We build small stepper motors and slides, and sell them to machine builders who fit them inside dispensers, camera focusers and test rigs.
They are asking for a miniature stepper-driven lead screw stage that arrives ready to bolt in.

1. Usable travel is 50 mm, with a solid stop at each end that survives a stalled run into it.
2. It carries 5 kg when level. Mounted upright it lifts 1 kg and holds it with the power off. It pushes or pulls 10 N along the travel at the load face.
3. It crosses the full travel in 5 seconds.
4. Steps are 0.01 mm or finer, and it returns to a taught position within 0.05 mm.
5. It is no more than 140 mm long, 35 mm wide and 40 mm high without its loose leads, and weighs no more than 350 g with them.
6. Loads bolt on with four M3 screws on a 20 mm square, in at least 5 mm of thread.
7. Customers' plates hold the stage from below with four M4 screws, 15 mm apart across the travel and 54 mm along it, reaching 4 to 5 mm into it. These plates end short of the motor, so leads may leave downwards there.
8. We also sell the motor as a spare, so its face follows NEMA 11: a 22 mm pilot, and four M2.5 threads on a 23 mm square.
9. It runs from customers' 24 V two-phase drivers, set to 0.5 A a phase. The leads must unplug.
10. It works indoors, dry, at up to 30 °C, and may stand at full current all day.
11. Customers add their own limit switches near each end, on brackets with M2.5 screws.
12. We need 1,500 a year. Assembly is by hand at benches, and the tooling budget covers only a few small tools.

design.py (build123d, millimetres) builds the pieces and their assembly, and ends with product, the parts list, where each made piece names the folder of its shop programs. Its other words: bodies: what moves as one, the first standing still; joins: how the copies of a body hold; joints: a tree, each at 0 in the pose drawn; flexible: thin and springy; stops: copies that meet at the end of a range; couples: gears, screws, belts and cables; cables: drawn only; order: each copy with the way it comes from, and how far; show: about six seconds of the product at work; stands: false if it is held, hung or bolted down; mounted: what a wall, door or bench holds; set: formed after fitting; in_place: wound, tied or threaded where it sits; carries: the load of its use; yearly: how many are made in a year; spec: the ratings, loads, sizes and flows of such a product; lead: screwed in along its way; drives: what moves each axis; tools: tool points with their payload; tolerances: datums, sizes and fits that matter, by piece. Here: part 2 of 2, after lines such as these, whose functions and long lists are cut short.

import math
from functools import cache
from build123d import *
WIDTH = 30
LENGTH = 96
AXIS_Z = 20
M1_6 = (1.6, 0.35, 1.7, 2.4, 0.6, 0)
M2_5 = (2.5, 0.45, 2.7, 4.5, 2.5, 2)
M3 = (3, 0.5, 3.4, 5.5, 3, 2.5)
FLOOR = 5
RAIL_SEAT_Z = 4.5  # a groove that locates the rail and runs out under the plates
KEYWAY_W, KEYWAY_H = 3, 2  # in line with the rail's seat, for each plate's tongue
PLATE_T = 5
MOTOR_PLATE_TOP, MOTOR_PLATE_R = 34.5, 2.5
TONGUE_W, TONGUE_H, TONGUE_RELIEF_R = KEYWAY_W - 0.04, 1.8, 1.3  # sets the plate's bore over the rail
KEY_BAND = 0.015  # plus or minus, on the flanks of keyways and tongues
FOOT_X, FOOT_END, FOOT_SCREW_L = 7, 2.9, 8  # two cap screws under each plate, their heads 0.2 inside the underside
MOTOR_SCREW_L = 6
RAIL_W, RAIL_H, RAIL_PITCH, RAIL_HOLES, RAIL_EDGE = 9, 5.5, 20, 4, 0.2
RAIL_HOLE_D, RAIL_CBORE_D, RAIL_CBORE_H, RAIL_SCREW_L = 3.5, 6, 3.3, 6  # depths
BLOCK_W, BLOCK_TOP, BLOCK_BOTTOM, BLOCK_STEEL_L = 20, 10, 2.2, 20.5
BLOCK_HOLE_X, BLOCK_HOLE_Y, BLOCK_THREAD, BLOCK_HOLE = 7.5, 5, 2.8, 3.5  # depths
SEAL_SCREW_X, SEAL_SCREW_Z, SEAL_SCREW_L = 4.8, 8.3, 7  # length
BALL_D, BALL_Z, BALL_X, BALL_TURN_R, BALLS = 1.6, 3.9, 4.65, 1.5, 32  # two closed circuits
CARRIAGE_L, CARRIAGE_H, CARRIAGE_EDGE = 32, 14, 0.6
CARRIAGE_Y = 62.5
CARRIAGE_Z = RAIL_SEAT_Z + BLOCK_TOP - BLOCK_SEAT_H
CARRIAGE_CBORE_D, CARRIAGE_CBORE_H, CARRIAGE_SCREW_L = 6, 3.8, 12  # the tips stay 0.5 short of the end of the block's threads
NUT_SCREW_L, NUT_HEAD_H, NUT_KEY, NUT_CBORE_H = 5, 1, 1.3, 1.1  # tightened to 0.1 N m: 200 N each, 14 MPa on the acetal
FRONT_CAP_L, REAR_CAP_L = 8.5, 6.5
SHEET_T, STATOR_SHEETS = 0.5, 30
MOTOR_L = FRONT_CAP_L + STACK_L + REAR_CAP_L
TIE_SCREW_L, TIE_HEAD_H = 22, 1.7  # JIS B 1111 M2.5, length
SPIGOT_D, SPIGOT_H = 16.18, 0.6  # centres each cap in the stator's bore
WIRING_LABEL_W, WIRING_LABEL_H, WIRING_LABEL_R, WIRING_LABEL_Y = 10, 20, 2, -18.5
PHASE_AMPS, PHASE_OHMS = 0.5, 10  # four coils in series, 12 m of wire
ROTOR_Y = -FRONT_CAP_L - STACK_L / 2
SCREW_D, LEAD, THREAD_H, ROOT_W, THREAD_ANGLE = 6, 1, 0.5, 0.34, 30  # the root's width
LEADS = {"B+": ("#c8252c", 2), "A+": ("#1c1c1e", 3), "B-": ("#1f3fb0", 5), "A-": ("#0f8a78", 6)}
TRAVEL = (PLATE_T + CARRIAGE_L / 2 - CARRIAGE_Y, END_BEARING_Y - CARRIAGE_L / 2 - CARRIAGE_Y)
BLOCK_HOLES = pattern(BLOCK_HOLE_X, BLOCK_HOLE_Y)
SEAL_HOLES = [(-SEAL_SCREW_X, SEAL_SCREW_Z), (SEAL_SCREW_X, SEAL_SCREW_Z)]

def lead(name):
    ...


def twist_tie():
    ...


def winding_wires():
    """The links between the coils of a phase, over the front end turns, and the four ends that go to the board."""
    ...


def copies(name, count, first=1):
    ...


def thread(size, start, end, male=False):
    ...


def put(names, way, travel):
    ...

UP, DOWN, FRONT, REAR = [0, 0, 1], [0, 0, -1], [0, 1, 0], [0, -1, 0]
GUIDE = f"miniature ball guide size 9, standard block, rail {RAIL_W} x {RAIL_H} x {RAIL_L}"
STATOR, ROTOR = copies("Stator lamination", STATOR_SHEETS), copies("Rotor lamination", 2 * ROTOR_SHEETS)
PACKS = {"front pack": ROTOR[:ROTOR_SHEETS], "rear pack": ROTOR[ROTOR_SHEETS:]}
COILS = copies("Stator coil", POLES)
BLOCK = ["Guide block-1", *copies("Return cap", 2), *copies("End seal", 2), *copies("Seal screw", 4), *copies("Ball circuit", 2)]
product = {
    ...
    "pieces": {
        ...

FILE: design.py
        "Guide block": {"bought": GUIDE, "material": "bearing steel 100Cr6", "finish": "steel", "grams": 14,
                        "threads": [thread(M3, (x, y, BLOCK_TOP), (x, y, BLOCK_TOP - BLOCK_THREAD)) for x, y in BLOCK_HOLES]
                        + [thread(M1_6, (x, way * BLOCK_STEEL_L / 2, z), (x, way * (BLOCK_STEEL_L / 2 - 3), z)) for x, z in SEAL_HOLES for way in (-1, 1)]},
        "Return cap": {"bought": GUIDE, "material": "acetal (POM)", "finish": "#1e1e20 plastic", "grams": 0.5},
        "End seal": {"bought": GUIDE, "material": "rubber NBR", "finish": "black rubber", "grams": 0.15},
        "Seal screw": {"bought": GUIDE, "material": "stainless steel 304", "finish": "stainless steel", "grams": 0.1, "threads": [thread(M1_6, (0, 0, 0), (0, 0, -SEAL_SCREW_L), True)]},
        "Ball circuit": {"bought": GUIDE, "material": "bearing steel 100Cr6", "finish": "chrome", "grams": 0.5},
        "Rail screw": {"bought": f"ISO4762 M3x{RAIL_SCREW_L}", "finish": "blackened steel"},
        "Carriage screw": {"bought": f"ISO4762 M3x{CARRIAGE_SCREW_L}", "finish": "blackened steel"},
        "Motor screw": {"bought": f"ISO4762 M2.5x{MOTOR_SCREW_L}", "finish": "blackened steel"},
        "Nut screw": {"bought": f"ultra-low head socket screw M2.5 x {NUT_SCREW_L}", "material": "steel", "finish": "blackened steel", "grams": 0.3,
                      "threads": [thread(M2_5, (0, 0, 0), (0, 0, -NUT_SCREW_L), True)]},
        "Plate screw": {"bought": f"ISO4762 M2.5x{FOOT_SCREW_L}", "finish": "blackened steel"},
        "Tie screw": {"bought": f"pan cross-head screw JIS B 1111 M2.5 x {TIE_SCREW_L}", "material": "steel", "finish": "zinc steel", "grams": 0.9,
                      "threads": [thread(M2_5, (0, 0, 0), (0, 0, -TIE_SCREW_L), True)]},
    },
    "bodies": {
        "frame": ["Base-1"],
        "rotor": ["Lead screw-1", "Rotor magnet-1", *ROTOR, *copies("Spacer", 2), *copies("Bearing inner ring", 3)],
        "carriage": ["Carriage-1", "Nut-1", *copies("Nut screw", 2), *copies("Carriage screw", 4), *BLOCK],
    },
    # Every screw of the stage and the motor is set with medium threadlocker; rail, screw and nut are greased.
    "joins": [
        *[[a, b, "glue"] for pack in (STATOR, *PACKS.values()) for a, b in zip(pack, pack[1:])],  # bonding varnish on the strip, baked in the stacking jig
        *[[name, "Lead screw-1", "press"] for name in [*ROTOR, *copies("Bearing inner ring", 2)]],
        ["Rotor magnet-1", "Lead screw-1", "glue"],
        *[[name, insulator, "tie"] for name in COILS for insulator in ("Front insulator-1", "Rear insulator-1")],
        ["Preload ring-1", "Front cap-1", "glue"],  # threadlocker keeps its setting
        ["Bearing outer ring-3", "End plate-1", "press"],
        ["Rear insulator-1", "Terminal board-1", "stake"],
        ["Socket-1", "Terminal board-1", "solder"],
        ["Rating label-1", "Rear cap-1", "glue"],
        ["Grade label-1", "Base-1", "glue"],
        *[["Wiring label-1", name, "glue"] for name in STATOR[-round(WIRING_LABEL_W / SHEET_T):]],
    ],
    "joints": [
        {"name": "travel", "type": "slide", "on": "frame", "moves": "carriage", "at": [0, CARRIAGE_Y, RAIL_SEAT_Z + BALL_Z], "axis": FRONT, "range": list(TRAVEL)},
        {"name": "screw", "type": "hinge", "on": "frame", "moves": "rotor", "at": [0, ROTOR_Y, AXIS_Z], "axis": FRONT},
    ],
    "stops": [
        {"joint": "travel", "at": TRAVEL[0], "between": ["Carriage-1", "Motor plate-1"]},
        {"joint": "travel", "at": TRAVEL[1], "between": ["Carriage-1", "Bearing outer ring-3"]},
    ],
    "couples": [{"follows": "screw", "drive": "travel", "ratio": -360 / LEAD, "between": ["Lead screw-1", "Nut-1"]}],
    # At 0.5 A the motor holds 0.06 N m, and gives 0.022 N m when slow and 0.015 N m at 400 rpm; the screw passes on a quarter of it, and locks itself.
    "drives": [{"joint": "travel", "by": ["Stator coil-1", "Rotor magnet-1"], "rated": 23, "peak": 35, "speed": 15}],
    "tools": [{"on": "Carriage-1", "at": [0, CARRIAGE_Y, CARRIAGE_Z + CARRIAGE_H], "payload_kg": 5}],  # on a level stage; upright it lifts 1 kg
    # Supply: 24 V DC to the user's current-regulating driver, which the stop circuit cuts; it gives 0.5 A to each phase.
    # Phase A: black and green leads, ways 3 and 6 of the plug, board, the four diagonal coils in series.
    # Phase B: red and blue leads, ways 2 and 5 of the plug, board, the four other coils in series.
    # In each phase, opposite coils are wound alike and the two between them the other way round.
    # There is no brake, encoder, switch or fan, and no cable moves.
    "cables": [*[piece for name in LEADS for piece in lead(name)], *twist_tie(), *winding_wires()],
    "order": [
        {"group": "stator", "steps": [
            {"put": STATOR[:1]}, *[put(name, REAR, 5) for name in STATOR[1:]],
            put("Front insulator-1", FRONT, 12), put("Rear insulator-1", REAR, 12),
            {"put": COILS, "in_place": "wound"},
            {"group": "board", "steps": [{"put": ["Terminal board-1"]}, put("Socket-1", REAR, 5)]}, put("@board", REAR, 6)]},
        # Each pack is baked on two pins, then honed and ground as one; the press sets both on the shaft from the same pins.
        *[{"group": pack, "steps": [{"put": sheets[:1]}, *[put(name, REAR, 5) for name in sheets[1:]]]} for pack, sheets in PACKS.items()],
        {"group": "rotor", "steps": [
            {"put": ["Lead screw-1"]}, put(["Bearing inner ring-1", "Bearing outer ring-1"], REAR, 30),
            *[put(name, REAR, 25) for name in ("Spacer-1", "@front pack", "Rotor magnet-1", "@rear pack", "Spacer-2")],
            put(["Bearing inner ring-2", "Bearing outer ring-2"], REAR, 8)]},
        # The rotor is magnetised in the closed motor.
        {"group": "motor", "steps": [
            {"put": ["Rear cap-1"]}, put("@stator", FRONT, 10), put("@rotor", FRONT, 30), put("Front cap-1", FRONT, 110), put(copies("Tie screw", 4), REAR, 28),
            put("Wave washer-1", FRONT, 105), put("Preload ring-1", FRONT, 105)]},
        {"group": "slide", "steps": [{"put": ["Carriage-1"]}, put("Nut-1", REAR, 15), put(copies("Nut screw", 2), REAR, 10)]},
        {"group": "drive", "steps": [
            {"put": ["@motor"]}, put("Motor plate-1", FRONT, 100), put(copies("Motor screw", 4), FRONT, 10),
            {**put("@slide", FRONT, 52), "lead": LEAD, "at": [0, 0, AXIS_Z]}]},
        {"group": "end", "steps": [{"put": ["End plate-1"]}, put(["Bearing inner ring-3", "Bearing outer ring-3"], REAR, 6)]},
        {"put": ["Base-1"]}, put("Rail-1", UP, 12), put(copies("Rail screw", RAIL_HOLES), UP, 14),
        put(BLOCK, FRONT, 52),  # run on from the keeper that holds its balls
        put("@drive", UP, 30), put("@end", FRONT, 10), put(copies("Plate screw", 4), DOWN, 12),
        put(copies("Carriage screw", 4), UP, 20),  # last, when the screw is fixed at both ends and has centred the carriage on its block
        put("Rating label-1", REAR, 5), put(["Wiring label-1", "Grade label-1"], [-1, 0, 0], 5), put("Plug-1", DOWN, 8),
    ],
    "show": [{"move": {"travel": -39}, "seconds": 2.7}, {"move": {"travel": 11}, "seconds": 3.4}, {"move": {"travel": 0}, "seconds": 0.9}],
    "carries": [{"on": ["Carriage-1"], "newtons": 50}],
    "tolerances": {
        "Base": {"features": [{"at": [side * KEYWAY_W / 2, y, FLOOR - KEYWAY_H / 2], "place": KEY_BAND} for side in (-1, 1) for y in (PLATE_T / 2, LENGTH - PLATE_T / 2)]},
        **{plate: {"features": [{"at": [side * TONGUE_W / 2, FLOOR - AXIS_Z - TONGUE_H / 2, PLATE_T / 2], "place": KEY_BAND} for side in (-1, 1)]} for plate in ("Motor plate", "End plate")},
        **{cap: {"features": [{"at": [SPIGOT_D / 2, 0, length], "size": "js8"}]} for cap, length in (("Front cap", FRONT_CAP_L), ("Rear cap", REAR_CAP_L))},  # the spigots keep the air gap even
    },
    "stands": False,
    "mounted": ["Base-1"],
    "spec": {
        "size": [WIDTH, MOTOR_L + LENGTH, MOTOR_PLATE_TOP],
        "grams": 300,
        "volts": 24,
        "watts": 2 * PHASE_AMPS ** 2 * PHASE_OHMS,
        "work": [{"drive": "travel", "by": "motor", "out": "travel", "travel": 50, "newtons": 10, "rated": 23}],
        "loads": [{"on": "Carriage-1", "newtons": 10, "way": REAR, "at": [0, CARRIAGE_Y, CARRIAGE_Z + CARRIAGE_H]}],
        "mates": [["Carriage-1", "M3"], ["Base-1", "M4"], ["Front cap-1", "NEMA 11"]],
    },
}
